Subject: six-axis nanopositioner on a rail

Hello,

We build machines that align optical fibres to photonic chips. We need a six-axis nanopositioner on a linear rail, to carry a chip holder past several stations and align it at each. We expect to need 40 a year.

It should travel at least 300 mm along the rail, 50 mm across and 15 mm in height, and turn 15 degrees either way about each axis. Count each of these with the other axes in mid-position. We need steps of 5 nm or finer, and at least 10 mm/s along the rail without load. Adhesive cures for hours, so it must keep its place with the power off. The holder puts up to 8 N down at any fixing hole and its fibres pull up to 4 N sideways; the positioner must still move under both.

It is screwed to our ground base plate, which has two rows of M4 threads, 23 mm apart, with 14 threads a row at 40 mm pitch. Our holders need M2 threads on a 10 mm grid over at least 60 x 30 mm. There is 620 mm of length. With the holder's seat level and at its highest, it may stand 90 mm above the base plate, because the microscope is over it. The lift table underneath has 3.5 kg to spare. The room is clean, at 15 to 35 °C.

Please aim for a works cost under 9,000 euros without the controller. It will be built in our instrument workshop, which turns, mills, grinds, erodes, prints and does sheet work, and has a clean assembly room. Outside firms cast, mould, forge, extrude, heat-treat, coat and make electronics for us, and we buy catalogue parts freely.

Regards

---

**Six axes in 90 mm of height**

The hard part of this brief is the mixture: 300 mm of travel with 5 nm steps, three rotations, and little height. The load is small, 8 N down and 4 N sideways, but it may sit on any hole of the plate, and the drives must move against it. I design the parts and the holding for 10 N and 5 N.

A stack of six single stages is the obvious layout. The rail carriage takes 16 mm and a cross stage 11.5. Three tilting or turning stages at a modest 12 mm each add 36, and an upright guide for 15 mm of stroke needs about 30. That is already over 93 mm without a plate.

Six struts on one carriage are the next idea. The height leaves legs of about 50 mm. Moving the plate 25 mm sideways leans them by atan(25/50) = 27 degrees, and 15 degrees of plate tilt brings a joint to 42.

So I put three towers on one rail. Each has a driven carriage along the rail and a driven cross stage on top, and each ends in an undriven slide on a slope, which holds the plate by a ball joint. Equal carriage moves give X and equal cross moves give Y. When the towers close in, the plate climbs the slopes. Unequal moves tilt it, and tangential moves turn it. Six driven axes fix six freedoms, and the joints see only the plate's own angles.

**How steep, and how close together**

I choose a slope of 30 degrees with 17 mm of travel each way, so the lift is 17 x sin 30 = 8.5 mm each way. At 45 degrees the push back into the drives grows by 1/tan 30 = 1.73. I estimate 5.2 N at a carriage for 8 N on the worst hole, which would become 9 N, more than the 8 N of thrust I expect. At 20 degrees, 7.5 mm of lift needs 20.6 mm of inward travel, or 17.8 along the rail for the outer towers, whose slopes are splayed by 30 degrees. At 30 degrees the full 8.5 mm needs 12.75 along the rail. The towers are 32 wide at 46 pitch, which leaves 14 between them.

A carriage is 53 long and cannot stand at 46 pitch. The carriages therefore stand at 73.5, and the outer saddles carry their towers 27.5 inward, passing 0.5 above the middle carriage. The row of carriages is 200 long. With 342 of travel it gives a 542 rail, or 554 over the end stops.

**Moving by nanometres, holding without current**

Screws lose: three independent carriages would need three long screws side by side, with backlash. Linear motors need current to stay in place. I use stick-slip piezo drives. A stack pushes a ceramic tip slowly and the stage follows by friction; the stack then snaps back and the tip slips. Within one step the stack scans finely. A spring keeps the tip pressed, so the axis holds without power.

The spring gives 30 N on a lever. In a carriage it stands 33.4 mm from the hinge and the tip 14.8, so the tip presses with 30 x 33.4/14.8 = 68 N. In a cross stage the spring stands at 27.4 and gives 56 N. At an assumed friction of 0.2 they hold 13 and 11 N. I estimate 8 and 7.5 N of thrust after the frame's wind-up. Steps of about 4.4 microns at 4 kHz give over 17 mm/s.

The cost aim decides that one flexure frame serves all six axes, with a spring cup at each of the two places. It also decides that the three carriages share one rail and one scale.

The tip's crown of 20 mm radius puts about 870 MPa on its track at 68 N. Annealed 440C begins to yield below that, so the rail and guide bars are hardened and ground.

**Guides that stay free of play**

Each carriage hangs on two bought recirculating ball units, preloaded by set screws. An aluminium housing would grow about 7 microns more than the steel between the units' backs for 10 K (56 mm x 13e-6 x 10), and the preload would go. The carriages are therefore 420 stainless. A bought rail block would save machining but has no room inside for drive and sensor.

Cross stages and slopes run on crossed rollers, which fit between seats only 5 mm apart. The long bars are 80 mm. A 46 mm cage moves 15.5 for 31 of travel and stops 1.5 short of the end screws. Limit pins in slots end both travels.

The ball joints have 4 mm balls pressed into a cone by a 24 N spring. A flexure neck 0.5 thick and 5 long would strain 0.5 x 0.26/(2 x 5) = 1.3% at 15 degrees, beyond what spring steel takes.

Optical heads read a 20 micron scale in the rail and a short one on each cross slide, 1.8 mm away.

**Forty a year**

Most pieces are needed 40 to 240 times a year, too few to pay for dies or moulds. Saddles, bases, slides, wedges, cradles, carriers and plate are milled from 6061 aluminium, with round pocket corners and plain drilled holes. Together with the end stops they weigh roughly 0.5 kg; steel would add about 0.9 kg and break the 3.5 kg limit. Guide bars are milled, hardened and ground. The rail gets a hardened skin and is ground. The flexure frames are wire-eroded from hardened 17-4PH, because one flat outline holds every hinge. Joint parts are turned. Ball units, roller cages, stacks, scales, pins and screws are bought.

**Building it up**

The scale is bonded into the rail. The carriages go on with ball units, drives and boards fitted, and the ball units are preloaded. Only then do the drive springs go in, so that no tip is dragged under load. End stops follow. The towers are built on dowels, the middle one first: saddle, base, slide, rollers, drive spring, wedge, and the slope guide already preloaded. The plate comes last with its three joints, and their studs are bonded into the carriers.

**Check against the brief**

- Along the rail: met, 342 mm (300 asked); 316 with the plate at its lowest, where the towers spread.
- Across: met, 62 mm (50 asked) at mid-height. It falls to about 40 at either end of the height travel.
- Height travel: met, 17 mm (15 asked).
- Angles: met at mid-height, with about 18 degrees about X, 16.5 about Y and 17.8 about Z (15 asked).
- Steps of 5 nm: to be tested.
- Speed: estimated 17 mm/s, to be tested.
- Holding without power: by friction; the slip force is to be tested. The controller must first step each stack down to 0 V, or its axis shifts by up to 7.5 microns as the charge fades.
- Moving under 8 N and 4 N: I estimate about 7 N needed at the worst axis, with both at a corner hole, against 7.5 to 8 N of thrust; to be tested with the guides' friction, and if it falls short the flexure frame must be stiffened. At 10 N and 5 N there it should hold, but may not move.
- Base plate and holder threads: met; the rail has 2 x 14 holes at 40 x 23 mm, the M2 grid 7 x 4 holes (60 x 30 mm) and ten more.
- Length: met, 554 mm (620 allowed).
- Height of the seat: met, 78.2 mm (90 allowed) at the top, 69.7 in the middle.
- Mass: met without a holder, 2.85 kg of 3.5. One of 8 N makes it 3.67, so the buyer must say if the 3.5 has to cover it.
- 15 to 35 °C: the carriage steel keeps the ball preload. The crossed rollers' aluminium seats open by 17 x 13e-6 x 10 = 2.2 microns for 10 K, so their preload must be worked out for 35 °C. The mostly aluminium towers still grow about 1.2 microns per kelvin in height, which the sensors do not see; what drift the curing allows is still to be asked.
- Cost: not costed; a costing against the 9,000 euros must precede release. The shared drive frame, rail and scale and the bought guide parts serve it.

Some weak spots stay open. The roller cages have only their 1.5 mm of reserve and need anti-creep gear, which isn't in the model yet. Nothing is sealed, as the room is clean. With the plate at its lowest, the cradles stand nearly 5 mm above it, so a wide holder must clear them; I need its outline from the buyer. The ball units' sizes and the optical head's pin-out are assumed and must be matched to data sheets before ordering.

design.py (build123d, millimetres) builds the pieces and their assembly, and ends with product, the parts list, where each made piece names the folder of its shop programs. Its other words: bodies: what moves as one, the first standing still; joins: how the copies of a body hold; joints: a tree, each at 0 in the pose drawn; stops: copies that meet at the end of a range; loops: pins that close a linkage; couples: gears, screws, belts and cables; order: each copy with the way it comes from, and how far; show: about six seconds of the product at work; stands: false if it is held, hung or bolted down; mounted: what a wall, door or bench holds; carries: the load of its use; yearly: how many are made in a year; spec: the ratings, loads, sizes and flows of such a product; turn: leaves its place by turning; harnesses: wires and cables with their ends, holds and runs, cut to length. Part 1 of 2:

FILE: design.py
"""Six-axis piezo positioner: three towers on one rail carry a top plate on ball joints."""
from math import cos, degrees, radians, sin, sqrt, tan

from build123d import *


# Screws and their holes. A grid is (x pitch, y pitch, x count, y count).
SEATS = {1.6: (2, 3.4, 1.7), 2: (2.2, 4.2, 2.2), 4: (4.5, 8, 3.5)}  # by thread: clearance hole, counterbore, its depth
SINK_D, SUNK_HEAD = 4.6, 4.48  # ISO 10642 M2
SUNK_BY = (SINK_D - SUNK_HEAD) / 2
TAP_DEEP, CLAMP_DEEP, CORNER_R, FINE_PITCH = 5, 3.5, 2.2, 0.5
PIN_D, PIN_DEEP = 2, 3.5  # ISO 2338 m6 in holes reamed H7
PIN_PILOT = 1.7  # a pin with nothing under it stands on the step from this pilot hole
PIN_SLIP = 2.03  # oversize dowel reamer: the storey above slips over its two dowels
DOWEL_L, DOWEL_IN, LIMIT_L, LIMIT_OUT = 5, 2.3, 4, 1.3  # two dowels locate each storey of a tower
LIMIT_SLOT, LIMIT_ROOM = 2.5, LIMIT_OUT + 0.2  # a limit pin in a slot ends each roller guide's travel
PASSING = 0.5  # an outer tower's saddle and wedge pass so far above the middle tower

# Rail: width, height and holes of a wide miniature rail size 15, screwed to the bench with ISO 4762 M4
RAIL_L, RAIL_W, RAIL_H, RAIL_CHAMFER = 542, 42, 9.5, 0.7
RAIL_GRID, RAIL_SEAT = (40, 23, 14, 2), (4.5, 8, 4.5)
TRACK_Z, TRACK_DEEP, ROOT_W, ROOT_DEEP = 6.3, 1.3, 1, 1.4  # 90 degree ball tracks with a relieved root
BAND_W, BAND_DEEP = 11.5, 0.4
RAIL_SCALE = (RAIL_L - 1, 11, 0.3)

# End stop
STOP_T, STOP_W, STOP_Z, STOP_TOP, STOP_CHAMFER = 6, 45, 0.5, 11, 0.5
STOP_SCREWS = [(-16, 5), (16, 5)]
STOP_PIN_D, STOP_PIN_X, STOP_PIN_Z, STOP_PIN_DEEP = 1.2, 2, 2.5, 3

# Carriage
CAR_L, CAR_W, CAR_Z, CAR_TOP, CAR_PITCH = 53, 60, 3.5, 16, 73.5
TUNNEL_W, TUNNEL_TOP = RAIL_W + 1.2, RAIL_H + 0.6
CAR_GRID = (20, 45, 2, 2)  # M4, as on a wide miniature block size 15
CAR_DOWELS = [(-13.5, -11), (13.5, 11)]
SPARE_X, SPARE_Z = 21, 13  # M2 threads for accessories
# Recirculating ball units: the balls turn round the two threads and return behind them, 5.2 from the loaded row; sizes assumed
UNIT_L, UNIT_W, UNIT_H, UNIT_Y, UNIT_BACK, UNIT_PITCH = 42, 6.8, 5, 23.8, 28, 30
UNIT_BALL, UNIT_BALLS, UNIT_PLAY = 2, 16, 0.03  # drawn with play, which two set screws behind the rear unit take out
UNIT_TOP, UNIT_GRID, UNIT_GIB_L = TRACK_Z + UNIT_H / 2, (UNIT_PITCH, 2 * UNIT_Y, 2, 2), CAR_W / 2 - UNIT_BACK
UNIT_BAY = (-UNIT_L / 2 - CORNER_R, -UNIT_BACK, UNIT_L / 2 + CORNER_R, UNIT_BACK + 0.1)
LANE_Y = -17.3  # the friction tip's lane on the rail

# Saddle between carriage and cross stage
SADDLE_T, SADDLE_REACH, STAGE_PITCH = 5.5, 47, 46
SADDLE_SHIFT, STAGE_Z = CAR_PITCH - STAGE_PITCH, CAR_TOP + SADDLE_T
DUCT_X, DUCT_W, DUCT_H = 31, 2.5, 3.5
FIELD, FIELD_DEEP = (33, -17, 37.5, 17), 0.8
HEAD_ROOM, HEAD_ROOM_DEEP = (-9, -39.5, 7, 39.5), 1  # for the screws of board and cable clamp

# Crossed-roller guide: two outer bars, a centre bar with two grooves, two cages
LONG_BAR, SHORT_BAR, BAR_W, BAR_H, BAR_SEAT, BAR_PITCH = 80, 40, 3.9, 4.5, 2.5, 10
GUIDE_W, VEE_DEEP = 17, 0.75  # drawn with play, which the set screws take out before the bars are tightened
BAR_X, CAGE_X = (GUIDE_W - BAR_W) / 2, GUIDE_W / 4
END_HEAD_D, END_HEAD_H, END_L, END_DEEP = 3.6, 1, 2, 3.2
ROLLER_D, ROLLER_L, ROLLER_PITCH = 1.5, 1.4, 2
CAGE_T, CAGE_H, BUFFER = 0.4, 3.2, (1.3, 1, 1.3)
LONG_CAGE, SHORT_CAGE = 46, 20  # at the end of travel a cage is still 1.5 clear of the end screws
CENTRE_GRID = (1, 20, 1, 4)
CROSS_SCALE = (3.5, LONG_BAR, 0.2)

# Cross stage, from the base's underside
STAGE_W, STAGE_L, STAGE_H, FLOOR_T, WINDOW_W, SEAM = 32, 82, 11.5, 4, 18, 0.3
AXIS_Z, ROOF_Z, WALL_T = FLOOR_T + BAR_SEAT, FLOOR_T + 2 * BAR_SEAT, (STAGE_W - WINDOW_W) / 2
RELIEF_W, RELIEF_DEEP = 11, 0.6
BASE_GRID, BASE_DOWELS = (26.2, 73, 2, 2), [(13, -30), (13, 30)]
DATUM_H, LIMIT_X = 0.3, -13.5  # the shoulder that squares the centre bar, and the limit pin
GIB_YS, GIB_L = (-31.5, -10.5, 10.5, 31.5), 6  # set screws that preload the rollers
SLIDE_XS, SLIDE_YS = (-12, 0, 12), (-35, -20, -5, 5, 20, 35)  # M2

# Stick-slip drive: x along the travel, y from its seat to the track
DRIVE_H, FRAME_T, FRAME_H, FRAME_GAP, FRAME_R = 4.5, 4.4, 4.1, 0.2, 0.15
DRIVE_SCREW_X, HEEL_X, TOE_X, TAIL_X, TAIL_H = 15, 18, 13, -23.5, 4
HINGE_L, HINGE_T, LEVER_TOP, ANVIL_L = 1.2, 0.5, 1.5, 1.2
PIEZO, PIEZO_Y = (9, 2, 3), 3  # the gap is cut to the stacks' measured length plus the glue lines
PAD_L, PAD_Y, LINK_L, LINK_T = 0.8, 1.85, 0.5, 0.3  # a pad covers each end of the stack, and hangs on a link in its axis
PIEZO_X = TOE_X - HINGE_L - ANVIL_L - LINK_L - PAD_L - PIEZO[0] / 2
HEAD_L, HEAD_T, WEB_T, WEB_Y, SLIT = 2.8, 0.9, 0.4, 1.9, 0.4
TIP_D, TIP_SUNK, TIP_SEAT, TIP_CHAMFER, TIP_CROWN = 2, 0.4, 2.05, 0.2, 20
TIP_X, TIP_H = PIEZO_X - PIEZO[0] / 2 - PAD_L - LINK_L - HEAD_L / 2, DRIVE_H - FRAME_H + TIP_SUNK
SPRING_D, SPRING_WIRE, SPRING_COILS, SPRING_FREE, SPRING_FITTED = 3.4, 0.65, 2, 3.7, 3  # 30 N on the lever
X_CUP, Y_CUP = -21, -15  # the spring's place in a carriage and in a cross stage: 68 and 56 N at the tip, 13 and 11 N of friction at 0.2
CUP_D, CUP_FLOOR = 3.5, 3.5
PRELOAD_D, PRELOAD_L = 4, 2.5  # set by the slip force once the guide is free of play; the lever is drawn straight
X_DRIVE_L, Y_DRIVE_L, DRIVE_BAY_R, FOOT_PLAY, LEVER_PLAY, Y_DRIVE_Z = 25, 26, 1.6, 0.03, 0.3, 6.1
KEY_HOLE, KEY_D = (SADDLE_SHIFT + X_CUP, LANE_Y), 3.2  # to the right carriage's preload screw, with its slide run back; the other two lie open

# Sensor board: origin under the optical head, the cable's pads toward +y
BOARD_T, BOARD_W, BOARD_TAIL, BOARD_NOSE, BOARD_CHAMFER = 1, 9, -12, 15.5, 1
BOARD_HOLES, BOARD_LAND, BOARD_PLAY, FAN_L = (-9.5, 7.5), 2.7, 0.2, 4
SENSOR_X, SENSOR_H, SENSOR_GAP = GUIDE_W / 2 - BAR_W + CROSS_SCALE[0] / 2, 0.9, 1.8  # in a cross stage, on the side away from the tip
X_BOARD_Z = RAIL_H - BAND_DEEP + RAIL_SCALE[2] + SENSOR_GAP + SENSOR_H
Y_BOARD_Z = ROOF_Z - BAR_H - CROSS_SCALE[2] - SENSOR_GAP - SENSOR_H
CORES = {"SIN+": "green", "SIN-": "yellow", "REF+": "red", "+5V": "brown", "SCREEN": "violet", "GND": "white",
         "REF-": "black", "COS-": "grey", "COS+": "blue"}

# Cables: one for the sensor and one for the drive of each axis; a clamp grips both and earths the housing to their bare braids
CABLE_D, GROOVE_W, GROOVE_DEEP, CABLE_OUT = 1.8, 2, 1.5, 16
CLAMP_L, CLAMP_W, CLAMP_T, CLAMP_R, CLAMP_GRID = 16, 5, 1, 2, (7, 1, 2, 1)
X_CLAMP_Y, Y_CLAMP_Y, X_LEAD_L, Y_LEAD_L = 27, 36.5, 11, 9.5
X_LEAD_BAY, Y_LEAD_BAY = (2, LANE_Y, 8.5, -5), (5, 1.5, 12.5, 12.5)

# Wedge: x from its back toward the plate
SLOPE, SPLAY = 30, 30
SIN, COS, TAN = sin(radians(SLOPE)), cos(radians(SLOPE)), tan(radians(SLOPE))
WEDGE_W, WEDGE_BACK, WEDGE_LIP, WEDGE_L, UNDERCUT = 23, 21.5, 5, 36.5, 7.5
UNDERCUT_R = 5.5
WEDGE_PIVOT, WEDGE_FLOOR, WEDGE_DOWEL = 14.5, 3.8, 8
CRADLE_TAPS = {True: (7, 4.2), False: (4.2, 4.2)}  # depths in the middle and in an outer wedge
LIP_HOLES, BACK_HOLE_Z, BACK_HOLE_R = (4, 9), 16, 2.2

# Slope guide: y runs downhill
CRADLE_L, CRADLE_FLOOR, CRADLE_GIB_L, CRADLE_SEAM = 41, 3.5, 2.5, 0.4
CRADLE_H = CRADLE_FLOOR + 2 * BAR_SEAT - SEAM  # the carrier runs clear above the walls
CRADLE_GRID, CRADLE_DOWELS = (1, 32, 1, 2), [(-BAR_X, 0), (BAR_X, 0)]
CARRIER_W, CARRIER_L, CARRIER_T, CARRIER_HOLES = 17, 24, 3.5, [(0, -9), (0, -3.5)]
BOSS_W, BOSS_Y, BOSS_H, STUD_SEAT = 8, 4.8, 2.7, 2.7  # level seat of the ball stud

# Ball joint: origin at the ball's centre
# A sprung seat presses the greased ball into the cap's cone and takes out the play that is drawn
BALL_D, BALL_FLAT, BALL_PLAY, NECK_D, COLLAR_D, COLLAR_H = 4, 1.9, 0.02, 1.8, 3, 1.2
STUD_H, STUD_L, STUD_HOLE, STUD_D, STUD_CHAMFER = 4.4, 4.5, 2, 1.97, 0.2  # bonded into a reamed hole
JOINT_AF, JOINT_THREAD, THREAD_Z = 7, 5, 1.9
CAP_Z, CAP_TOP, CAP_STEP, CAP_CONE = -1.2, 5.2, -0.5, 60  # the cap is tightened against the plate
SEAT_D, SEAT_Z, SEAT_TOP, SEAT_CONE, SEAT_HOLE = 4.4, 1.1, 2.6, 90, 1.6
SOCKET_Z, SOCKET_TOP, SOCKET_BORE, SOCKET_KEY = 2.7, 8.6, 3.2, 1.5  # under overload the seat meets the socket's nose
JOINT_SPRING_D, JOINT_WIRE, JOINT_COILS, JOINT_FREE, JOINT_FITTED = 3, 0.6, 4, 6, 5  # 24 N, of which the rated loads take off 15 at most

# Top plate
PLATE_T, PLATE_HALF = 3.5, [(37, 19), (37, -31), (29, -31), (22, -49)]
PLATE_HOLES = [(x, y) for y in range(10, -50, -10) for x in range(-30, 40, 10) if y > -30 or abs(x) < 30]  # M2 at 10

# Travel each way
X_TRAVEL, Y_TRAVEL, SLOPE_TRAVEL = (RAIL_L - CAR_L) / 2 - CAR_PITCH, 31, 17
CLOSING, SPREADING = STAGE_PITCH - STAGE_W, 17  # an outer tower against the middle one

UP = (Align.CENTER, Align.CENTER, Align.MIN)
DOWN = (Align.CENTER, Align.CENTER, Align.MAX)


def grid(*pattern):
    return [(p.position.X, p.position.Y) for p in GridLocations(*pattern).local_locations]


def seat(d):
    hole, bore, deep = SEATS[d]
    return hole / 2, bore / 2, deep


def bar_grid(length, rows=2):
    return 2 * BAR_X, BAR_PITCH, rows, length // BAR_PITCH


def mirrored(half):
    return [(-x, y) for x, y in half] + half[::-1]


def vee(x, z, deep):
    return [(x, z + deep), (x - deep, z), (x, z - deep)]


def sensor_bays(hand, clamp_y, leads):
    """Pockets (x0, y0, x1, y1) for an axis's board and cables, each with its depth beyond the board's seat."""
    x0, x1, clamp = -SENSOR_X - BOARD_W / 2 - BOARD_PLAY, -SENSOR_X + BOARD_W / 2 + BOARD_PLAY, CLAMP_L / 2 + BOARD_PLAY
    bays = {"board's bed": ((x0, BOARD_TAIL - 1, x1, BOARD_NOSE + FAN_L), 0),
            "head's window": ((x0, BOARD_HOLES[0] + BOARD_LAND, x1, BOARD_HOLES[1] - BOARD_LAND), SENSOR_H + SENSOR_GAP),
            "solder bay": ((x0, BOARD_HOLES[1] + BOARD_LAND, x1, BOARD_NOSE + FAN_L), GROOVE_DEEP),
            "leads' bay": leads,
            "clamp's seat": ((-clamp, clamp_y - CLAMP_W / 2 - BOARD_PLAY, clamp, clamp_y + CLAMP_W + CORNER_R), 0)}
    return {title: (handed(bay, hand), deep) for title, (bay, deep) in bays.items()}


def grooves(hand, clamp_y, lead_bay):
    """The ends of the sensor cable's groove, and of the drive cable's."""
    return [[(hand * x, y - GROOVE_W), (hand * x, clamp_y + CLAMP_W + GROOVE_W)] for x, y in ((-SENSOR_X, BOARD_NOSE + FAN_L), (SENSOR_X, lead_bay[3]))]


def sensor_screws(hand, clamp_y):
    return [(-hand * SENSOR_X, y) for y in BOARD_HOLES] + [(x, clamp_y) for x, _ in grid(*CLAMP_GRID)]


def handed(bay, hand):
    return hand * bay[0], bay[1], hand * bay[2], bay[3]


def pocket(bay, z0, z1, radius=CORNER_R):
    x0, y0, x1, y1 = bay
    with BuildPart(mode=Mode.PRIVATE) as room:
        with BuildSketch(Plane.XY.offset(z0)), Locations(((x0 + x1) / 2, (y0 + y1) / 2)):
            RectangleRounded(abs(x1 - x0), y1 - y0, radius)
        extrude(amount=z1 - z0)
    return room.part


RAIL_SECTION = mirrored([(BAND_W / 2, RAIL_H - BAND_DEEP), (BAND_W / 2, RAIL_H), (RAIL_W / 2 - RAIL_CHAMFER, RAIL_H),
                         (RAIL_W / 2, RAIL_H - RAIL_CHAMFER), *vee(RAIL_W / 2, TRACK_Z, TRACK_DEEP), (RAIL_W / 2, 0)])
OUTER_SECTION = [(-BAR_W / 2, BAR_SEAT), (-BAR_W / 2, BAR_SEAT - BAR_H), (BAR_W / 2, BAR_SEAT - BAR_H),
                 *vee(BAR_W / 2, 0, VEE_DEEP)[::-1], (BAR_W / 2, BAR_SEAT)]
CENTRE_SECTION = mirrored([(BAR_W, BAR_H - BAR_SEAT), *vee(BAR_W, 0, VEE_DEEP), (BAR_W, -BAR_SEAT)])
# A drive's foot is located by the walls or floor of its bay, and its lever floats.
X_DRIVE_BAYS = {"lever's bay": (-X_DRIVE_L, LANE_Y - FRAME_T / 2 - LEVER_PLAY, TOE_X, LANE_Y + FRAME_T / 2 + LEVER_PLAY),
                "foot's seat": (TOE_X - 3, LANE_Y - FRAME_T / 2 - FOOT_PLAY, HEEL_X + 2, LANE_Y + FRAME_T / 2 + FOOT_PLAY)}
Y_DRIVE_BAYS = {title: ((GUIDE_W / 2 - 0.5, start, GUIDE_W / 2 + DRIVE_H, end), Y_DRIVE_Z - FRAME_T / 2 - play) for title, start, end, play in (
    ("foot's seat", TOE_X - 5, HEEL_X + 2.5, 0), ("lever's bay", -Y_DRIVE_L, TOE_X + 0.5, LEVER_PLAY))}
X_BAYS = sensor_bays(1, X_CLAMP_Y, (X_LEAD_BAY, GROOVE_DEEP))
Y_BAYS = {hand: sensor_bays(hand, Y_CLAMP_Y, (Y_LEAD_BAY, 2 * GROOVE_DEEP)) for hand in (-1, 1)}
SADDLE_OUTLINE = [(-STAGE_W / 2, -STAGE_L / 2), (STAGE_W / 2, -STAGE_L / 2), (STAGE_W / 2, -CAR_W / 2), (SADDLE_REACH, -CAR_W / 2),
                  (SADDLE_REACH, CAR_W / 2), (STAGE_W / 2, CAR_W / 2), (STAGE_W / 2, STAGE_L / 2), (-STAGE_W / 2, STAGE_L / 2)]
RIDGE = (WEDGE_LIP * SIN, WEDGE_BACK + WEDGE_LIP * COS)
ON_SLOPE = Pos(RIDGE[0], 0, RIDGE[1]) * Rot(0, SLOPE, 0) * Rot(0, 0, -90) * Pos(0, CRADLE_L / 2, 0)
ON_BOSS = Pos(0, BOSS_Y, CARRIER_T) * Rot(SLOPE, 0, 0) * Pos(0, STUD_SEAT, 0)
SPLAYED = Vector(cos(radians(SPLAY)), sin(radians(SPLAY)))
SLIDE_DOWELS = [(t * SPLAYED.X, end * (SLIDE_YS[-1] + t * SPLAYED.Y)) for end in (1, -1) for t in (-WEDGE_DOWEL, WEDGE_DOWEL)]
BACK_HOLES = [(p.position.X, BACK_HOLE_Z + p.position.Y) for p in PolarLocations(BACK_HOLE_R, 3)]
# An outer wedge's sole ends inside the edge of its own slide, on whichever side it stands.
SOLE_EDGE = [(WEDGE_PIVOT + (STAGE_W / 2 - PASSING - abs(y) * SPLAYED.Y) / SPLAYED.X, y) for y in (-WEDGE_W / 2 - 1, 0, WEDGE_W / 2 + 1)]
SOLE = [(-1, SOLE_EDGE[0][1]), *SOLE_EDGE, (-1, SOLE_EDGE[2][1])]


def wedge_holes(middle):
    """Where a wedge meets the cross slide's threads; the outer wedge fits on either side."""
    if middle:
        return [(STAGE_L / 2 + UNDERCUT - y, 0) for y in SLIDE_YS[-2:]]
    arm = SPLAYED * SLIDE_XS[2]
    return [(WEDGE_PIVOT, 0), (WEDGE_PIVOT + arm.X, -arm.Y), (WEDGE_PIVOT + arm.X, arm.Y)]


def wedge_dowels(middle):
    if middle:
        return [(STAGE_L / 2 + UNDERCUT - y, x) for x, y in SLIDE_DOWELS[:2]]
    return [(WEDGE_PIVOT - WEDGE_DOWEL, 0), (WEDGE_PIVOT + WEDGE_DOWEL, 0)]


def wedge_outline(middle):
    back = [(UNDERCUT, WEDGE_BACK - UNDERCUT * TAN), (UNDERCUT, 0)] if middle else [(0, 0)]
    return [(WEDGE_L, 0), (WEDGE_L, RIDGE[1] - (WEDGE_L - RIDGE[0]) * TAN), RIDGE, (0, WEDGE_BACK), *back]


def cone_radius(z, angle):
    """Radius of a conical seat that touches the ball, at z from the ball's centre toward the apex."""
    return (BALL_D / 2 + BALL_PLAY) / cos(radians(angle / 2)) - z * tan(radians(angle / 2))


def make_rail():
    with BuildPart() as rail:
        with BuildSketch(Plane.YZ):
            Polygon(*RAIL_SECTION, align=None)
            with Locations((0, TRACK_Z)), GridLocations(RAIL_W, 1, 2, 1):
                SlotOverall(2 * ROOT_DEEP, ROOT_W, mode=Mode.SUBTRACT)
        extrude(amount=RAIL_L / 2, both=True)
        with Locations((0, 0, RAIL_H)), GridLocations(*RAIL_GRID):
            CounterBoreHole(RAIL_SEAT[0] / 2, RAIL_SEAT[1] / 2, RAIL_SEAT[2])
        with PolarLocations(RAIL_L / 2, 2), Locations(Plane.YZ), Locations(STOP_SCREWS):
            Hole(2 / 2, TAP_DEEP + 1)
    return rail.part


def make_end_stop():
    with BuildPart() as stop:
        with BuildSketch(Plane.YZ), Locations((0, STOP_Z)):
            Rectangle(STOP_W, STOP_TOP - STOP_Z, align=(Align.CENTER, Align.MIN))
        extrude(amount=STOP_T)
        chamfer(stop.edges().group_by(Axis.X)[-1], STOP_CHAMFER)
        with Locations(Plane.YZ.offset(STOP_T)), Locations(STOP_SCREWS):
            CounterBoreHole(*seat(2))
        with Locations(Plane.XZ.offset(STOP_W / 2), Plane.XZ.offset(-STOP_W / 2)), Locations((STOP_PIN_X, STOP_PIN_Z)):
            Hole(STOP_PIN_D / 2, STOP_PIN_DEEP)
    return stop.part


def make_carriage():
    """Of a steel that grows with heat as the rail does, so that the balls keep their preload."""
    with BuildPart() as carriage:
        with Locations((0, 0, CAR_Z)):
            Box(CAR_L, CAR_W, CAR_TOP - CAR_Z, align=UP)
        Box(CAR_L, TUNNEL_W, TUNNEL_TOP, align=UP, mode=Mode.SUBTRACT)
        # Bays for ball units, drive, board and cables
        add(pocket(UNIT_BAY, 0, UNIT_TOP), mode=Mode.SUBTRACT)
        for bay in X_DRIVE_BAYS.values():
            add(pocket(bay, 0, RAIL_H + DRIVE_H, DRIVE_BAY_R), mode=Mode.SUBTRACT)
        for bay, deep in X_BAYS.values():
            add(pocket(bay, X_BOARD_Z - deep, CAR_TOP), mode=Mode.SUBTRACT)
        with BuildSketch(Plane.XY.offset(X_BOARD_Z - GROOVE_DEEP)):
            for ends in grooves(1, X_CLAMP_Y, X_LEAD_BAY):
                SlotArc(Edge.make_line(*ends), GROOVE_W)
        extrude(amount=CAR_TOP, mode=Mode.SUBTRACT)
        with Locations((0, 0, CAR_TOP)), GridLocations(*UNIT_GRID):
            CounterBoreHole(*seat(2))
        with Locations(Plane.XZ.offset(-CAR_W / 2)), Locations((0, TRACK_Z)), GridLocations(UNIT_PITCH, 1, 2, 1):
            Hole(2 / 2, CLAMP_DEEP)
        with GridLocations(*CAR_GRID):
            Hole(4 / 2)
        with Locations((0, 0, CAR_TOP)), Locations(CAR_DOWELS):
            CounterBoreHole(PIN_PILOT / 2, PIN_D / 2, DOWEL_IN)
        with Locations((DRIVE_SCREW_X, LANE_Y, CAR_TOP)):
            CounterSinkHole(SEATS[2][0] / 2, SINK_D / 2, counter_sink_angle=90)
        with Locations((X_CUP, LANE_Y)):
            Hole(PRELOAD_D / 2)
        with Locations((SPARE_X, 0), (-SPARE_X, 0)):
            Hole(2 / 2)
        with Locations(sensor_screws(1, X_CLAMP_Y)):
            Hole(1.6 / 2)
        with PolarLocations(CAR_L / 2, 2), Locations(Plane.YZ), Locations((0, SPARE_Z)):
            Hole(2 / 2, CLAMP_DEEP)
    return carriage.part


def make_saddle(outer):
    with BuildPart() as saddle:
        with BuildSketch() as outline:
            if outer:
                Polygon(*SADDLE_OUTLINE, align=None)
                fillet(outline.vertices().group_by(Axis.X)[1].sort_by(Axis.Y)[1:3], CORNER_R)
            else:
                Rectangle(STAGE_W, STAGE_L)
        extrude(amount=SADDLE_T)
        add(pocket(HEAD_ROOM, SADDLE_T - HEAD_ROOM_DEEP, SADDLE_T), mode=Mode.SUBTRACT)
        with Locations((SADDLE_SHIFT * outer, 0, SADDLE_T)), GridLocations(*CAR_GRID):
            CounterBoreHole(*seat(4))
        with Locations((SADDLE_SHIFT * outer, 0)), Locations(CAR_DOWELS):
            Hole(PIN_SLIP / 2, PIN_DEEP)
        with GridLocations(*BASE_GRID):
            Hole(2 / 2)
        with Locations((0, 0, SADDLE_T)), Locations(BASE_DOWELS):
            CounterBoreHole(PIN_PILOT / 2, PIN_D / 2, DOWEL_IN)
        if outer:
            Box(STAGE_W, STAGE_L, PASSING, align=(Align.MAX, Align.CENTER, Align.MIN), mode=Mode.SUBTRACT)
            with Locations(KEY_HOLE):
                Hole(SEATS[PRELOAD_D][0] / 2)
            add(pocket(FIELD, SADDLE_T - FIELD_DEEP, SADDLE_T), mode=Mode.SUBTRACT)
            with Locations((DUCT_X, 0)):
                Box(DUCT_W, CAR_W, DUCT_H, align=UP, mode=Mode.SUBTRACT)
    return saddle.part


def make_cross_base(hand):
    """The wall that holds the drive stands at +x for hand 1, at -x for hand -1."""
    with BuildPart() as base:
        Box(STAGE_W, STAGE_L, FLOOR_T, align=UP)
        for width, height in (WALL_T, ROOF_Z - SEAM), (STAGE_W / 2 - BAR_W, FLOOR_T + DATUM_H):
            with Locations((hand * (STAGE_W - width) / 2, 0)):
                Box(width, STAGE_L, height, align=UP)
        Box(RELIEF_W, STAGE_L, RELIEF_DEEP, align=UP, mode=Mode.SUBTRACT)
        # Bays for drive, board, cables and limit pin
        for bay, floor in Y_DRIVE_BAYS.values():
            add(pocket(handed(bay, hand), floor, ROOF_Z), mode=Mode.SUBTRACT)
        for bay, deep in Y_BAYS[hand].values():
            add(pocket(bay, 0, Y_BOARD_Z + deep), mode=Mode.SUBTRACT)
        with BuildSketch():
            for ends in grooves(hand, Y_CLAMP_Y, Y_LEAD_BAY):
                SlotArc(Edge.make_line(*ends), GROOVE_W)
        extrude(amount=Y_BOARD_Z + GROOVE_DEEP, mode=Mode.SUBTRACT)
        with BuildSketch(Plane.XY.offset(FLOOR_T + SEAM)), Locations((hand * LIMIT_X, 0)):
            SlotOverall(2 * Y_TRAVEL + PIN_D, LIMIT_SLOT, rotation=90)
        extrude(amount=-LIMIT_ROOM, mode=Mode.SUBTRACT)
        with Locations([(hand * x, y) for x, y in BASE_DOWELS]):
            Hole(PIN_SLIP / 2, PIN_DEEP)
        if hand > 0:
            with Locations(KEY_HOLE):
                Hole(KEY_D / 2)
        with Locations((0, 0, FLOOR_T)), GridLocations(*BASE_GRID):
            CounterBoreHole(*seat(2))
        with GridLocations(*CENTRE_GRID):
            Hole(2 / 2)
        with Locations(sensor_screws(hand, Y_CLAMP_Y)):
            Hole(1.6 / 2)
        with Locations(Pos(hand * STAGE_W / 2, 0, Y_DRIVE_Z) * Rot(0, hand * 90, 0)):
            with Locations((0, DRIVE_SCREW_X)):
                CounterSinkHole(SEATS[2][0] / 2, SINK_D / 2, TAP_DEEP, 90)
            with Locations((0, Y_CUP)):
                Hole(PRELOAD_D / 2, TAP_DEEP)
    return base.part


def make_cross_slide():
    with BuildPart() as slide:
        with Locations((0, 0, STAGE_H)):
            Box(STAGE_W, STAGE_L, STAGE_H - ROOF_Z, align=DOWN)
            with Locations((-(STAGE_W - WALL_T) / 2, 0)):
                Box(WALL_T, STAGE_L, STAGE_H - FLOOR_T - SEAM, align=DOWN)
            with GridLocations(*bar_grid(LONG_BAR)):
                CounterBoreHole(*seat(1.6))
            with Locations([(x, y) for x in SLIDE_XS for y in SLIDE_YS]):
                Hole(2 / 2, TAP_DEEP)
            with Locations(SLIDE_DOWELS):
                Hole(PIN_D / 2)
        with Locations((LIMIT_X, 0, FLOOR_T + SEAM)):
            Hole(PIN_D / 2, PIN_DEEP)
        with Locations(Plane.YZ), Locations([(y, AXIS_Z) for y in GIB_YS]):
            Hole(2 / 2)
    return slide.part


def make_outer_bar(length):
    with BuildPart() as bar:
        with BuildSketch(Plane.XZ):
            Polygon(*OUTER_SECTION, align=None)
        extrude(amount=length / 2, both=True)
        with GridLocations(*bar_grid(length, 1)):
            Hole(1.6 / 2)
        with Locations(Plane.XZ.offset(length / 2), Plane.XZ.offset(-length / 2)):
            Hole(1.6 / 2, END_DEEP)
    return bar.part


def make_centre_bar(length):
    with BuildPart() as bar:
        with BuildSketch(Plane.XZ):
            Polygon(*CENTRE_SECTION, align=None)
        extrude(amount=length / 2, both=True)
        if length == LONG_BAR:
            with Locations((0, 0, BAR_H - BAR_SEAT)), GridLocations(*CENTRE_GRID):
                CounterBoreHole(*seat(2))
        else:
            with Locations(CARRIER_HOLES):
                Hole(2 / 2)
            with BuildSketch(Plane.XY.offset(BAR_SEAT)):
                SlotOverall(2 * SLOPE_TRAVEL + PIN_D, LIMIT_SLOT, rotation=90)
            extrude(amount=-LIMIT_ROOM, mode=Mode.SUBTRACT)
        with Locations(Plane.XZ.offset(length / 2), Plane.XZ.offset(-length / 2)), GridLocations(BAR_W, 1, 2, 1):
            Hole(1.6 / 2, END_DEEP)
    return bar.part


def make_wedge(middle):
    with BuildPart() as wedge:
        with BuildSketch(Plane.XZ) as outline:
            Polygon(*wedge_outline(middle), align=None)
            if middle:
                fillet(outline.vertices().sort_by_distance((*wedge_outline(middle)[-2], 0))[0], UNDERCUT_R)
        extrude(amount=WEDGE_W / 2, both=True)
        with Locations((0, 0, WEDGE_FLOOR + SEATS[2][2])), Locations(wedge_holes(middle)):
            CounterBoreHole(*seat(2))
        with Locations(wedge_dowels(middle)):
            Hole(PIN_SLIP / 2, PIN_DEEP)
        with Locations(at([ON_SLOPE], CRADLE_DOWELS)):
            Hole(PIN_D / 2, PIN_DEEP)
        for point, deep in zip(grid(*CRADLE_GRID), CRADLE_TAPS[middle]):
            with Locations(ON_SLOPE * Pos(*point)):
                Hole(2 / 2, deep)
        with Locations(ON_SLOPE), Locations(Plane.XZ.offset(CRADLE_L / 2)), Locations([(-y, -WEDGE_LIP / 2) for y in LIP_HOLES]):
            Hole(1.6 / 2, CLAMP_DEEP)
        if not middle:
            with Locations(Plane.YZ), Locations(BACK_HOLES):
                Hole(1.6 / 2, CLAMP_DEEP)
            with BuildSketch():
                Rectangle(2 * WEDGE_L, WEDGE_W, align=(Align.MIN, Align.CENTER))
                Polygon(*SOLE, align=None, mode=Mode.SUBTRACT)
            extrude(amount=PASSING, mode=Mode.SUBTRACT)
    return wedge.part


def make_cradle():
    with BuildPart() as cradle:
        Box(WEDGE_W, CRADLE_L, CRADLE_H, align=UP)
        chamfer(cradle.edges().group_by(Axis.Z)[0], CRADLE_SEAM)
        with Locations(((GUIDE_W - WINDOW_W) / 4, 0, CRADLE_FLOOR)):  # the wall at +x is the guide's datum
            Box((GUIDE_W + WINDOW_W) / 2, CRADLE_L, CRADLE_H, align=UP, mode=Mode.SUBTRACT)
        with Locations((0, 0, CRADLE_FLOOR)), GridLocations(*CRADLE_GRID):
            CounterBoreHole(*seat(2))
        with Locations(CRADLE_DOWELS):
            Hole(PIN_SLIP / 2)
        with Locations((0, 0, CRADLE_FLOOR)):
            CounterBoreHole(PIN_PILOT / 2, PIN_D / 2, LIMIT_L - LIMIT_OUT)
        with Locations(Rot(180, 0, 0)), GridLocations(*bar_grid(SHORT_BAR)):
            CounterBoreHole(*seat(1.6))
        with Locations(Plane.YZ), Locations((0, CRADLE_FLOOR + BAR_SEAT)):
            Hole(2 / 2)
    return cradle.part


def make_carrier():
    with BuildPart() as carrier:
        Box(CARRIER_W, CARRIER_L, CARRIER_T, align=UP)
        with BuildSketch(Plane.YZ), Locations((0, CARRIER_T)):
            Polygon((BOSS_Y, 0), (CARRIER_L / 2, 0), (CARRIER_L / 2, BOSS_H), (BOSS_Y + BOSS_H / TAN, BOSS_H), align=None)
        extrude(amount=BOSS_W / 2, both=True)
        with Locations((0, 0, CARRIER_T)), Locations(CARRIER_HOLES):
            CounterBoreHole(*seat(2))
        with Locations(ON_BOSS):
            Hole(STUD_HOLE / 2)
    return carrier.part


def make_ball_stud():
    with BuildPart() as stud:
        with Locations((0, 0, -STUD_H)):
            Cylinder(STUD_D / 2, STUD_L, align=DOWN)
            Cylinder(COLLAR_D / 2, COLLAR_H, align=UP)
            Cylinder(NECK_D / 2, STUD_H, align=UP)
        chamfer(stud.edges().sort_by(Axis.Z)[0], STUD_CHAMFER)
        Sphere(BALL_D / 2)
        split(bisect_by=Plane.XY.offset(BALL_FLAT), keep=Keep.BOTTOM)
    return stud.part


def make_ball_seat():
    with BuildPart() as ball_seat:
        with Locations((0, 0, SEAT_Z)):
            mouth = cone_radius(SEAT_Z, SEAT_CONE)
            Cylinder(SEAT_D / 2, SEAT_TOP - SEAT_Z, align=UP)
            Cone(mouth, 0, mouth, align=UP, mode=Mode.SUBTRACT)
        Hole(SEAT_HOLE / 2)
    return ball_seat.part


def make_socket():
    """A hollow stud in the plate, which holds the joint's spring and takes the cap."""
    with BuildPart() as socket:
        with Locations((0, 0, SOCKET_Z)):
            Cylinder(JOINT_THREAD / 2, SOCKET_TOP - SOCKET_Z, align=UP)
        Hole(SOCKET_BORE / 2, SEAT_TOP + JOINT_FITTED)
        with BuildSketch():
            RegularPolygon(SOCKET_KEY / 2, 6, major_radius=False)
        extrude(amount=SOCKET_TOP, mode=Mode.SUBTRACT)
    return socket.part


def make_socket_cap():
    with BuildPart() as cap:
        with BuildSketch(Plane.XY.offset(CAP_Z)):
            RegularPolygon(JOINT_AF / 2, 6, major_radius=False)
        extrude(amount=CAP_TOP - CAP_Z)
        with BuildSketch(Plane.XZ):
            Polygon((0, CAP_Z), (cone_radius(-CAP_Z, CAP_CONE), CAP_Z), (cone_radius(-CAP_STEP, CAP_CONE), CAP_STEP),
                    (0, CAP_STEP), align=None)
        revolve(mode=Mode.SUBTRACT)
        with Locations((0, 0, CAP_TOP)):
            CounterBoreHole((JOINT_THREAD - FINE_PITCH) / 2, JOINT_THREAD / 2, CAP_TOP - THREAD_Z, CAP_TOP - CAP_STEP)
    return cap.part


def make_top_plate():
    with BuildPart() as plate:
        with BuildSketch() as outline:
            Polygon(*mirrored(PLATE_HALF), align=None)
            fillet(outline.vertices(), CORNER_R)
        extrude(amount=PLATE_T)
        with Locations(PLATE_HOLES):
            Hole(2 / 2)
        with Locations([(ball.X, ball.Y) for ball in BALLS]):
            Hole(JOINT_THREAD / 2)
    return plate.part


def frame_outline():
    """Foot, hinge, anvil, the stack's two pads, the tip's head on two webs, and the lever out to the spring; and the window between the webs.

    The lever's bend keeps the stack in compression, and the links keep bending out of it. Friction winds up 3 micron of the
    tip's 7.5 micron stroke, which leaves a thrust of 8 N in a carriage and 7.5 N in a cross stage.
    """
    hinge, low, high = TOE_X - HINGE_L, PIEZO_Y - HINGE_T / 2, PIEZO_Y + HINGE_T / 2
    face, rear, root = PIEZO[0] / 2, PIEZO[0] / 2 + PAD_L, PIEZO[0] / 2 + PAD_L + LINK_L
    below, above, front, back, under = PIEZO_Y - LINK_T / 2, PIEZO_Y + LINK_T / 2, TIP_X + HEAD_L / 2, TIP_X - HEAD_L / 2, FRAME_H - HEAD_T
    pad = [(root, FRAME_H), (root, above), (rear, above), (rear, FRAME_H), (face, FRAME_H), (face, PAD_Y), (rear, PAD_Y), (rear, below),
           (root, below), (root, LEVER_TOP)]
    outline = [(TAIL_X, FRAME_GAP), (hinge, FRAME_GAP), (hinge, low), (TOE_X, low), (TOE_X, 0), (HEEL_X, 0), (HEEL_X, FRAME_H),
               (TOE_X, FRAME_H), (TOE_X, high), (hinge, high), (hinge, FRAME_H), *[(PIEZO_X - x, y) for x, y in mirrored(pad)],
               (back, FRAME_H), (back, WEB_Y), (back - SLIT, WEB_Y), (back - SLIT, TAIL_H), (TAIL_X, TAIL_H)]
    return outline, [(back + WEB_T, WEB_Y), (front - WEB_T, WEB_Y), (front - WEB_T, under), (back + WEB_T, under)]


def make_flexure_frame():
    outline, window = frame_outline()
    with BuildPart() as frame:
        with BuildSketch() as section:
            Polygon(*outline, align=None)
            Polygon(*window, align=None, mode=Mode.SUBTRACT)
            fillet(section.vertices().filter_by_position(Axis.Y, FRAME_GAP / 2, CUP_FLOOR), FRAME_R)
        extrude(amount=FRAME_T / 2, both=True)
        with Locations(Plane.XZ):
            with Locations((DRIVE_SCREW_X, 0)):
                Hole(2 / 2)
            with Locations((X_CUP, 0), (Y_CUP, 0)):
                Hole(CUP_D / 2, CUP_FLOOR)
        with Locations(Plane.XZ.offset(-FRAME_H)), Locations((TIP_X, 0)):
            Hole(TIP_SEAT / 2, TIP_SUNK)
    return frame.part


def make_spring(d, wire, fitted):
    with BuildPart() as spring:
        Cylinder(d / 2, fitted, align=UP)
        Hole(d / 2 - wire)
    return spring.part


def crown(r):
    return r, TIP_H - TIP_CROWN + sqrt(TIP_CROWN ** 2 - r ** 2)


def make_friction_tip():
    """Crowned, so that it bears near its middle however the lever tilts."""
    rim = crown(TIP_D / 2 - TIP_CHAMFER)
    with BuildPart() as tip:
        with BuildSketch(Plane.XZ):
            with BuildLine():
                Polyline(crown(0), (0, 0), (TIP_D / 2, 0), (TIP_D / 2, rim[1] - TIP_CHAMFER), rim)
                RadiusArc(crown(0), rim, TIP_CROWN)
            make_face()
        revolve()
    return tip.part


BOARD_OUTLINE = mirrored([(BOARD_W / 2, BOARD_NOSE), (BOARD_W / 2, BOARD_TAIL + BOARD_CHAMFER), (BOARD_W / 2 - BOARD_CHAMFER, BOARD_TAIL)])


def make_sensor_board():
    """A carriage's board has its head turned to read across the board, a cross stage's to read along it."""
    with BuildPart() as board:
        with BuildSketch():
            Polygon(*BOARD_OUTLINE, align=None)
        extrude(amount=BOARD_T)
        with Locations([(0, y) for y in BOARD_HOLES]):
            Hole(SEATS[1.6][0] / 2)
    return board.part


def make_cable_clamp():
    with BuildPart() as clamp:
        with BuildSketch():
            RectangleRounded(CLAMP_L, CLAMP_W, CLAMP_R)
        extrude(amount=CLAMP_T)
        with GridLocations(*CLAMP_GRID):
            Hole(SEATS[1.6][0] / 2)
    return clamp.part


# Bought parts

def make_block(size, align=Align.CENTER):
    with BuildPart() as block:
        Box(*size, align=align)
    return block.part


def make_pin(length):
    with BuildPart() as pin:
        Cylinder(PIN_D / 2, length, align=UP)
        chamfer(pin.edges().filter_by(GeomType.CIRCLE), PIN_D / 10)
    return pin.part


def make_ball_unit():
    """Steel body with its return caps; the loaded row of balls stands out toward -y."""
    row = RAIL_W / 2 - TRACK_DEEP + UNIT_BALL / sqrt(2) + UNIT_PLAY - UNIT_Y
    with BuildPart() as unit:
        with BuildSketch(), Locations((0, UNIT_BACK - UNIT_W / 2 - UNIT_Y)):
            RectangleRounded(UNIT_L, UNIT_W, 2)
        extrude(amount=UNIT_H / 2, both=True)
        with Locations((0, row)), GridLocations(UNIT_BALL + 0.1, 1, UNIT_BALLS, 1):
            Sphere(UNIT_BALL / 2, rotation=(0, 0, 90))
        with GridLocations(UNIT_PITCH, 1, 2, 1):
            Hole(2 / 2)
    return unit.part


def make_roller_cage(length):
    """The strip with its crossed rollers, but for the middle one, which turns as a piece of its own."""
    last = int((length / 2 - BUFFER[1] - ROLLER_D / 2) / ROLLER_PITCH)
    with BuildPart() as cage:
        Box(CAGE_T, length, CAGE_H)
        Cylinder(ROLLER_D / 2 + 0.05, ROLLER_L + 0.1, rotation=(0, 45, 0), mode=Mode.SUBTRACT)
        with Locations([Pos(0, k * ROLLER_PITCH) * Rot(0, 45 + 90 * k, 0) for k in range(-last, last + 1) if k]):
            Cylinder(ROLLER_D / 2, ROLLER_L)
        with GridLocations(1, length - BUFFER[1], 1, 2):  # buffers that meet the end screws
            Box(*BUFFER, rotation=(0, 45, 0))
    return cage.part


def make_roller():
    with BuildPart() as roller:
        Cylinder(ROLLER_D / 2, ROLLER_L)
    return roller.part


def make_screw(d, length, head_d, head_h, key=0, dome=0):
    """Head on z = 0, with a hexagon socket for this key, or else a cross recess."""
    with BuildPart() as screw:
        Cylinder(head_d / 2, head_h, align=UP)
        fillet(screw.edges().sort_by(Axis.Z)[-1], dome or d / 10)
        Cylinder(d / 2, length, align=DOWN)
        with BuildSketch(Plane.XY.offset(head_h)):
            if key:
                RegularPolygon(key / 2, 6, major_radius=False)
            else:
                Rectangle(1.8, 0.45)
                Rectangle(0.45, 1.8)
        extrude(amount=-0.55 * head_h, mode=Mode.SUBTRACT)
    return screw.part


def make_sunk_screw(length, key=0.9, head_d=0, d=2, point=1):
    """Top on z = 0: a set screw, or with head_d a countersunk screw."""
    with BuildPart() as screw:
        Cylinder(d / 2, length, align=DOWN)
        if head_d:
            Cone(d / 2, head_d / 2, (head_d - d) / 2, align=DOWN)
        else:
            chamfer(screw.edges().sort_by(Axis.Z)[0], (d - point) / 2)
        with BuildSketch():
            RegularPolygon(key / 2, 6, major_radius=False)
        extrude(amount=-0.9, mode=Mode.SUBTRACT)
    return screw.part


def at(frames, points, z=0, turn=Rot()):
    """Each of the points, at height z, in each of the frames."""
    return [frame * Pos(x, y, z) * turn for frame in frames for x, y in points]


def both(frames):
    return [frame * Rot(0, 0, angle) for frame in frames for angle in (0, 180)]

# Places. Towers count left, middle, right; the left cross stage is the mirror image of the others.
TOWERS, HANDS, FLIP, BACKWARD = range(3), (-1, 1, 1), Rot(0, 180, 0), Rot(90, 0, 0)
STOPS = at([Rot(0, 0, 180), Rot()], [(RAIL_L / 2, 0)])
CARS = [Pos((i - 1) * CAR_PITCH, 0, 0) for i in TOWERS]
BASES = [Pos((i - 1) * STAGE_PITCH, 0, STAGE_Z) for i in TOWERS]
STAGES = [base * Rot(0, 0, 90 - 90 * hand) for base, hand in zip(BASES, HANDS)]
WEDGES = [BASES[0] * Pos(0, SLIDE_YS[0], STAGE_H) * Rot(0, 0, SPLAY) * Pos(-WEDGE_PIVOT, 0),
          BASES[1] * Pos(0, STAGE_L / 2 + UNDERCUT, STAGE_H) * Rot(0, 0, -90),
          BASES[2] * Pos(0, SLIDE_YS[0], STAGE_H) * Rot(0, 0, 180 - SPLAY) * Pos(-WEDGE_PIVOT, 0)]
WEDGE_SCREWS = [WEDGES[i] * Pos(*wedge_holes(i == 1)[k], WEDGE_FLOOR) for i in TOWERS for k in (0, 1 + i // 2)]
CRADLES = [wedge * ON_SLOPE for wedge in WEDGES]
CARRIERS = [cradle * Pos(0, 0, CRADLE_FLOOR + 2 * BAR_SEAT) for cradle in CRADLES]
JOINTS = [carrier * ON_BOSS * Pos(0, 0, STUD_H) for carrier in CARRIERS]
BALLS = [joint.position for joint in JOINTS]
LONG_GUIDES = [stage * Pos(0, 0, AXIS_Z) for stage in STAGES]
SHORT_GUIDES = [cradle * Pos(0, 0, CRADLE_FLOOR + BAR_SEAT) * FLIP for cradle in CRADLES]
GUIDE_ENDS = at(both(LONG_GUIDES), [(0, -LONG_BAR / 2)], 0, BACKWARD) + at(both(SHORT_GUIDES), [(0, -SHORT_BAR / 2)], 0, BACKWARD)
ROLLERS = at(both(LONG_GUIDES + SHORT_GUIDES), [(-CAGE_X, 0)], 0, Rot(0, 45, 0))
# Drives and boards 1 to 3 serve the carriages, 4 to 6 the cross stages.
DRIVES = [car * Pos(0, LANE_Y, RAIL_H + DRIVE_H) * Rot(-90, 0, 0) for car in CARS]
DRIVES += [base * Pos(hand * (GUIDE_W / 2 + DRIVE_H), 0, Y_DRIVE_Z) * Rot(0, 90 - 90 * hand, 90) for base, hand in zip(BASES, HANDS)]
DRIVE_WALLS = [CAR_TOP - RAIL_H - DRIVE_H] * 3 + [(STAGE_W - GUIDE_W) / 2 - DRIVE_H] * 3
FRAME_SCREWS = [drive * Pos(DRIVE_SCREW_X, SUNK_BY - wall) * BACKWARD for drive, wall in zip(DRIVES, DRIVE_WALLS)]
SPRINGS = at(DRIVES[:3], [(X_CUP, CUP_FLOOR)], 0, BACKWARD) + at(DRIVES[3:], [(Y_CUP, CUP_FLOOR)], 0, BACKWARD)
BEDS = at(CARS, [(0, 0)], X_BOARD_Z, FLIP) + at(BASES, [(0, 0)], Y_BOARD_Z)  # the seat of board and clamp, z into the metal
SIDES, CLAMP_YS = [1] * 3 + [-hand for hand in HANDS], [X_CLAMP_Y] * 3 + [Y_CLAMP_Y] * 3
BOARDS = [bed * Pos(side * SENSOR_X, 0, -BOARD_T) for bed, side in zip(BEDS, SIDES)]
CLAMPS = [bed * Pos(0, y, -CLAMP_T) for bed, y in zip(BEDS, CLAMP_YS)]
DOWELS = [place for i in TOWERS for frame, points in ((CARS[i] * Pos(0, 0, CAR_TOP), CAR_DOWELS), (STAGES[i], BASE_DOWELS),
                                                      (WEDGES[i], wedge_dowels(i == 1)), (CRADLES[i], CRADLE_DOWELS))
          for place in at([frame], points, -DOWEL_IN)]
LIMITS = at(STAGES, [(LIMIT_X, 0)], FLOOR_T + SEAM - LIMIT_OUT) + at(CRADLES, [(0, 0)], CRADLE_FLOOR + LIMIT_OUT - LIMIT_L)

if __name__ == "__main__":
    m2, sunk = {length: make_screw(2, length, 3.8, 2, 1.5) for length in (4, 5, 6, 8)}, SEATS[2][2]
    bar_screw, end_screw = make_screw(1.6, 4, 3, 1.6, 1.5), make_screw(1.6, END_L, END_HEAD_D, END_HEAD_H)
    pan_screw = make_screw(1.6, 3, 3.2, 1.3, dome=0.7)
    assembly = Compound(children=[
        Location() * make_rail(),  # Rail-1
        Pos(0, 0, RAIL_H - BAND_DEEP) * make_block(RAIL_SCALE, UP),  # Rail scale-1
        *STOPS * make_end_stop(),  # End stop
        *[stop * Pos(STOP_T - sunk, y, z) * Rot(0, 90, 0) * m2[8] for stop in STOPS for y, z in STOP_SCREWS],  # Stop screw
        *CARS * make_carriage(),  # Carriage
        *at(both(CARS), [(0, UNIT_Y)], TRACK_Z) * make_ball_unit(),  # Ball unit
        *at(CARS, grid(*UNIT_GRID), CAR_TOP - sunk) * m2[8],  # Unit screw
        *at(CARS, [(x, CAR_W / 2) for x, _ in grid(UNIT_PITCH, 1, 2, 1)], TRACK_Z, Rot(-90, 0, 0)) * make_sunk_screw(UNIT_GIB_L),  # Unit set screw
        *DRIVES * make_flexure_frame(),  # Flexure frame
        *at(DRIVES, [(PIEZO_X, PIEZO_Y)]) * make_block(PIEZO),  # Piezo stack
        *at(DRIVES, [(TIP_X, FRAME_H - TIP_SUNK)], 0, Rot(-90, 0, 0)) * make_friction_tip(),  # Friction tip
        *FRAME_SCREWS * make_sunk_screw(5, 1.3, SUNK_HEAD),  # Frame screw
        *SPRINGS * make_spring(SPRING_D, SPRING_WIRE, SPRING_FITTED),  # Preload spring
        *at(SPRINGS, [(0, 0)], SPRING_FITTED + PRELOAD_L) * make_sunk_screw(PRELOAD_L, key=2, d=PRELOAD_D, point=2.5),  # Preload screw
        *BOARDS[:3] * make_sensor_board(),  # Sensor board
        *BOARDS[3:] * make_sensor_board(),  # Cross sensor board
        *at(BOARDS, [(0, y) for y in BOARD_HOLES], 0, FLIP) * pan_screw,  # Board screw
        *CLAMPS * make_cable_clamp(),  # Cable clamp
        *at(CLAMPS, grid(*CLAMP_GRID), 0, FLIP) * pan_screw,  # Clamp screw
        *DOWELS * make_pin(DOWEL_L),  # Dowel
        *LIMITS * make_pin(LIMIT_L),  # Limit pin
        *at(STAGES[::2], [(0, 0)], -SADDLE_T) * make_saddle(outer=True),  # Outer saddle
        Pos(0, 0, CAR_TOP) * make_saddle(outer=False),  # Middle saddle-1
        *at(CARS, grid(*CAR_GRID), STAGE_Z - SEATS[4][2]) * make_screw(4, 8, 7.6, 2.2, 2.5, dome=1.9),  # Saddle screw
        BASES[0] * make_cross_base(hand=-1),  # Left cross base-1
        *BASES[1:] * make_cross_base(hand=1),  # Cross base
        *at(BASES, grid(*BASE_GRID), FLOOR_T - sunk) * m2[6],  # Base screw
        *LONG_GUIDES * make_centre_bar(LONG_BAR),  # Long centre bar
        *at(BASES, grid(*CENTRE_GRID), FLOOR_T + BAR_H - sunk) * m2[5],  # Centre screw
        *at(both(LONG_GUIDES), [(-BAR_X, 0)]) * make_outer_bar(LONG_BAR),  # Long outer bar
        *at(both(LONG_GUIDES), [(-CAGE_X, 0)]) * make_roller_cage(LONG_CAGE),  # Long cage
        *ROLLERS[:6] * make_roller(),  # Long cage roller
        *at(LONG_GUIDES, [(-SENSOR_X, 0)], BAR_SEAT - BAR_H) * make_block(CROSS_SCALE, DOWN),  # Cross scale
        *STAGES * make_cross_slide(),  # Cross slide
        *at(STAGES, grid(*bar_grid(LONG_BAR)), STAGE_H - SEATS[1.6][2]) * bar_screw,  # Slide screw
        *at(STAGES, [(-GUIDE_W / 2 - GIB_L, y) for y in GIB_YS], AXIS_Z, Rot(0, -90, 0)) * make_sunk_screw(GIB_L),  # Slide set screw
        *WEDGES[::2] * make_wedge(middle=False),  # Outer wedge
        WEDGES[1] * make_wedge(middle=True),  # Middle wedge-1
        *WEDGE_SCREWS * m2[6],  # Wedge screw
        *CRADLES * make_cradle(),  # Cradle
        *at(CRADLES, grid(*CRADLE_GRID), CRADLE_FLOOR - sunk) * m2[4],  # Cradle screw
        *at(both(SHORT_GUIDES), [(-BAR_X, 0)]) * make_outer_bar(SHORT_BAR),  # Short outer bar
        *at(CRADLES, grid(*bar_grid(SHORT_BAR)), SEATS[1.6][2], FLIP) * bar_screw,  # Bar screw
        *at(SHORT_GUIDES, [(GUIDE_W / 2 + CRADLE_GIB_L, 0)], 0, Rot(0, 90, 0)) * make_sunk_screw(CRADLE_GIB_L),  # Cradle set screw
        *SHORT_GUIDES * make_centre_bar(SHORT_BAR),  # Short centre bar
        *at(both(SHORT_GUIDES), [(-CAGE_X, 0)]) * make_roller_cage(SHORT_CAGE),  # Short cage
        *ROLLERS[6:] * make_roller(),  # Short cage roller
        *at(GUIDE_ENDS, grid(2 * BAR_X, 1, 2, 1)) * end_screw,  # Outer end screw
        *at(GUIDE_ENDS, grid(BAR_W, 1, 2, 1)) * end_screw,  # Centre end screw
        *CARRIERS * make_carrier(),  # Carrier
        *at(CARRIERS, CARRIER_HOLES, CARRIER_T - sunk) * m2[4],  # Carrier screw
        *JOINTS * make_ball_stud(),  # Ball stud
        *JOINTS * make_socket_cap(),  # Socket cap
        *JOINTS * make_ball_seat(),  # Ball seat
        *at(JOINTS, [(0, 0)], SEAT_TOP) * make_spring(JOINT_SPRING_D, JOINT_WIRE, JOINT_FITTED),  # Joint spring
        *JOINTS * make_socket(),  # Socket
        Pos(0, 0, BALLS[0].Z + CAP_TOP) * make_top_plate(),  # Top plate-1
    ])

# Copies of a piece in one tower, drive, guide or storey, where there are several
EACH = {"Stop screw": 2, "Ball unit": 2, "Unit screw": 4, "Unit set screw": 2, "Board screw": 2, "Clamp screw": 2, "Dowel": 2,
        "Saddle screw": 4, "Base screw": 4, "Centre screw": 4, "Long outer bar": 2, "Slide screw": 16, "Slide set screw": 4, "Wedge screw": 2,
        "Cradle screw": 2, "Short outer bar": 2, "Bar screw": 8, "Outer end screw": 4, "Centre end screw": 4, "Carrier screw": 2}
SADDLE_NAMES = ["Outer saddle-1", "Middle saddle-1", "Outer saddle-2"]
BASE_NAMES = ["Left cross base-1", "Cross base-1", "Cross base-2"]
WEDGE_NAMES = ["Outer wedge-1", "Middle wedge-1", "Outer wedge-2"]
HOUSINGS = [f"Carriage-{n}" for n in (1, 2, 3)] + BASE_NAMES
BOARD_NAMES = [f"{board}-{n}" for board in ("Sensor board", "Cross sensor board") for n in (1, 2, 3)]
DRIVE_PIECES = ("Flexure frame", "Piezo stack", "Friction tip", "Preload spring", "Frame screw", "Preload screw", "Board screw",
                "Cable clamp", "Clamp screw")
X, Y, Z = Vector(1, 0, 0), Vector(0, 1, 0), Vector(0, 0, 1)


def of(i, *pieces):
    """The copies of these pieces that belong to tower, drive or guide i."""
    return [f"{piece}-{i * EACH.get(piece, 1) + k + 1}" for piece in pieces for k in range(EACH.get(piece, 1))]


def way(frame, direction):
    return (frame * Pos(direction)).position - frame.position


def put(copies, source, travel=15):
    return {"put": copies, "from": source, "travel": travel}


def group(name, source, first, *steps, travel=15):
    """Built aside, then fitted as one."""
    return [{"group": name, "steps": [{"put": first}, *steps]}, put(["@" + name], source, travel)]


def drive_steps(i, source):
    back, board = way(DRIVES[i], -Y), way(BOARDS[i], -Z)
    return [*group(f"drive {i + 1}", source, of(i, "Flexure frame"), put(of(i, "Piezo stack"), -back), put(of(i, "Friction tip"), -back)),
            put(of(i, "Frame screw"), back, 8), put([BOARD_NAMES[i]], board),
            *[put(of(i, piece), board) for piece in ("Board screw", "Cable clamp", "Clamp screw")]]


def preload_steps(i):
    """The spring goes in through its screw's hole when the guide is set, so the tip meets its track without load."""
    return [put(of(i, piece), way(DRIVES[i], -Y), 8) for piece in ("Preload spring", "Preload screw")]


def guide_steps(i, size, source):
    """The cages slide in, and the end screws shut them in."""
    guide = i + 3 * (size == "Short")
    outer, centre = of(guide, "Outer end screw"), of(guide, "Centre end screw")
    return [*[put(of(2 * i + k, f"{size} cage", f"{size} cage roller"), source, 70) for k in (0, 1)],
            *[put(outer[2 * k:2 * k + 2] + centre[2 * k:2 * k + 2], way(GUIDE_ENDS[2 * guide + k], Z), 3) for k in (0, 1)]]


def carriage_steps(i):
    return [*group(f"carriage {i + 1}", -X, of(i, "Carriage"), put(of(4 * i, "Dowel"), Z), put(of(i, "Ball unit"), -Z),
                   put(of(i, "Unit screw"), Z), *drive_steps(i, -Z), travel=RAIL_L),
            put(of(i, "Unit set screw"), Y), *preload_steps(i)]
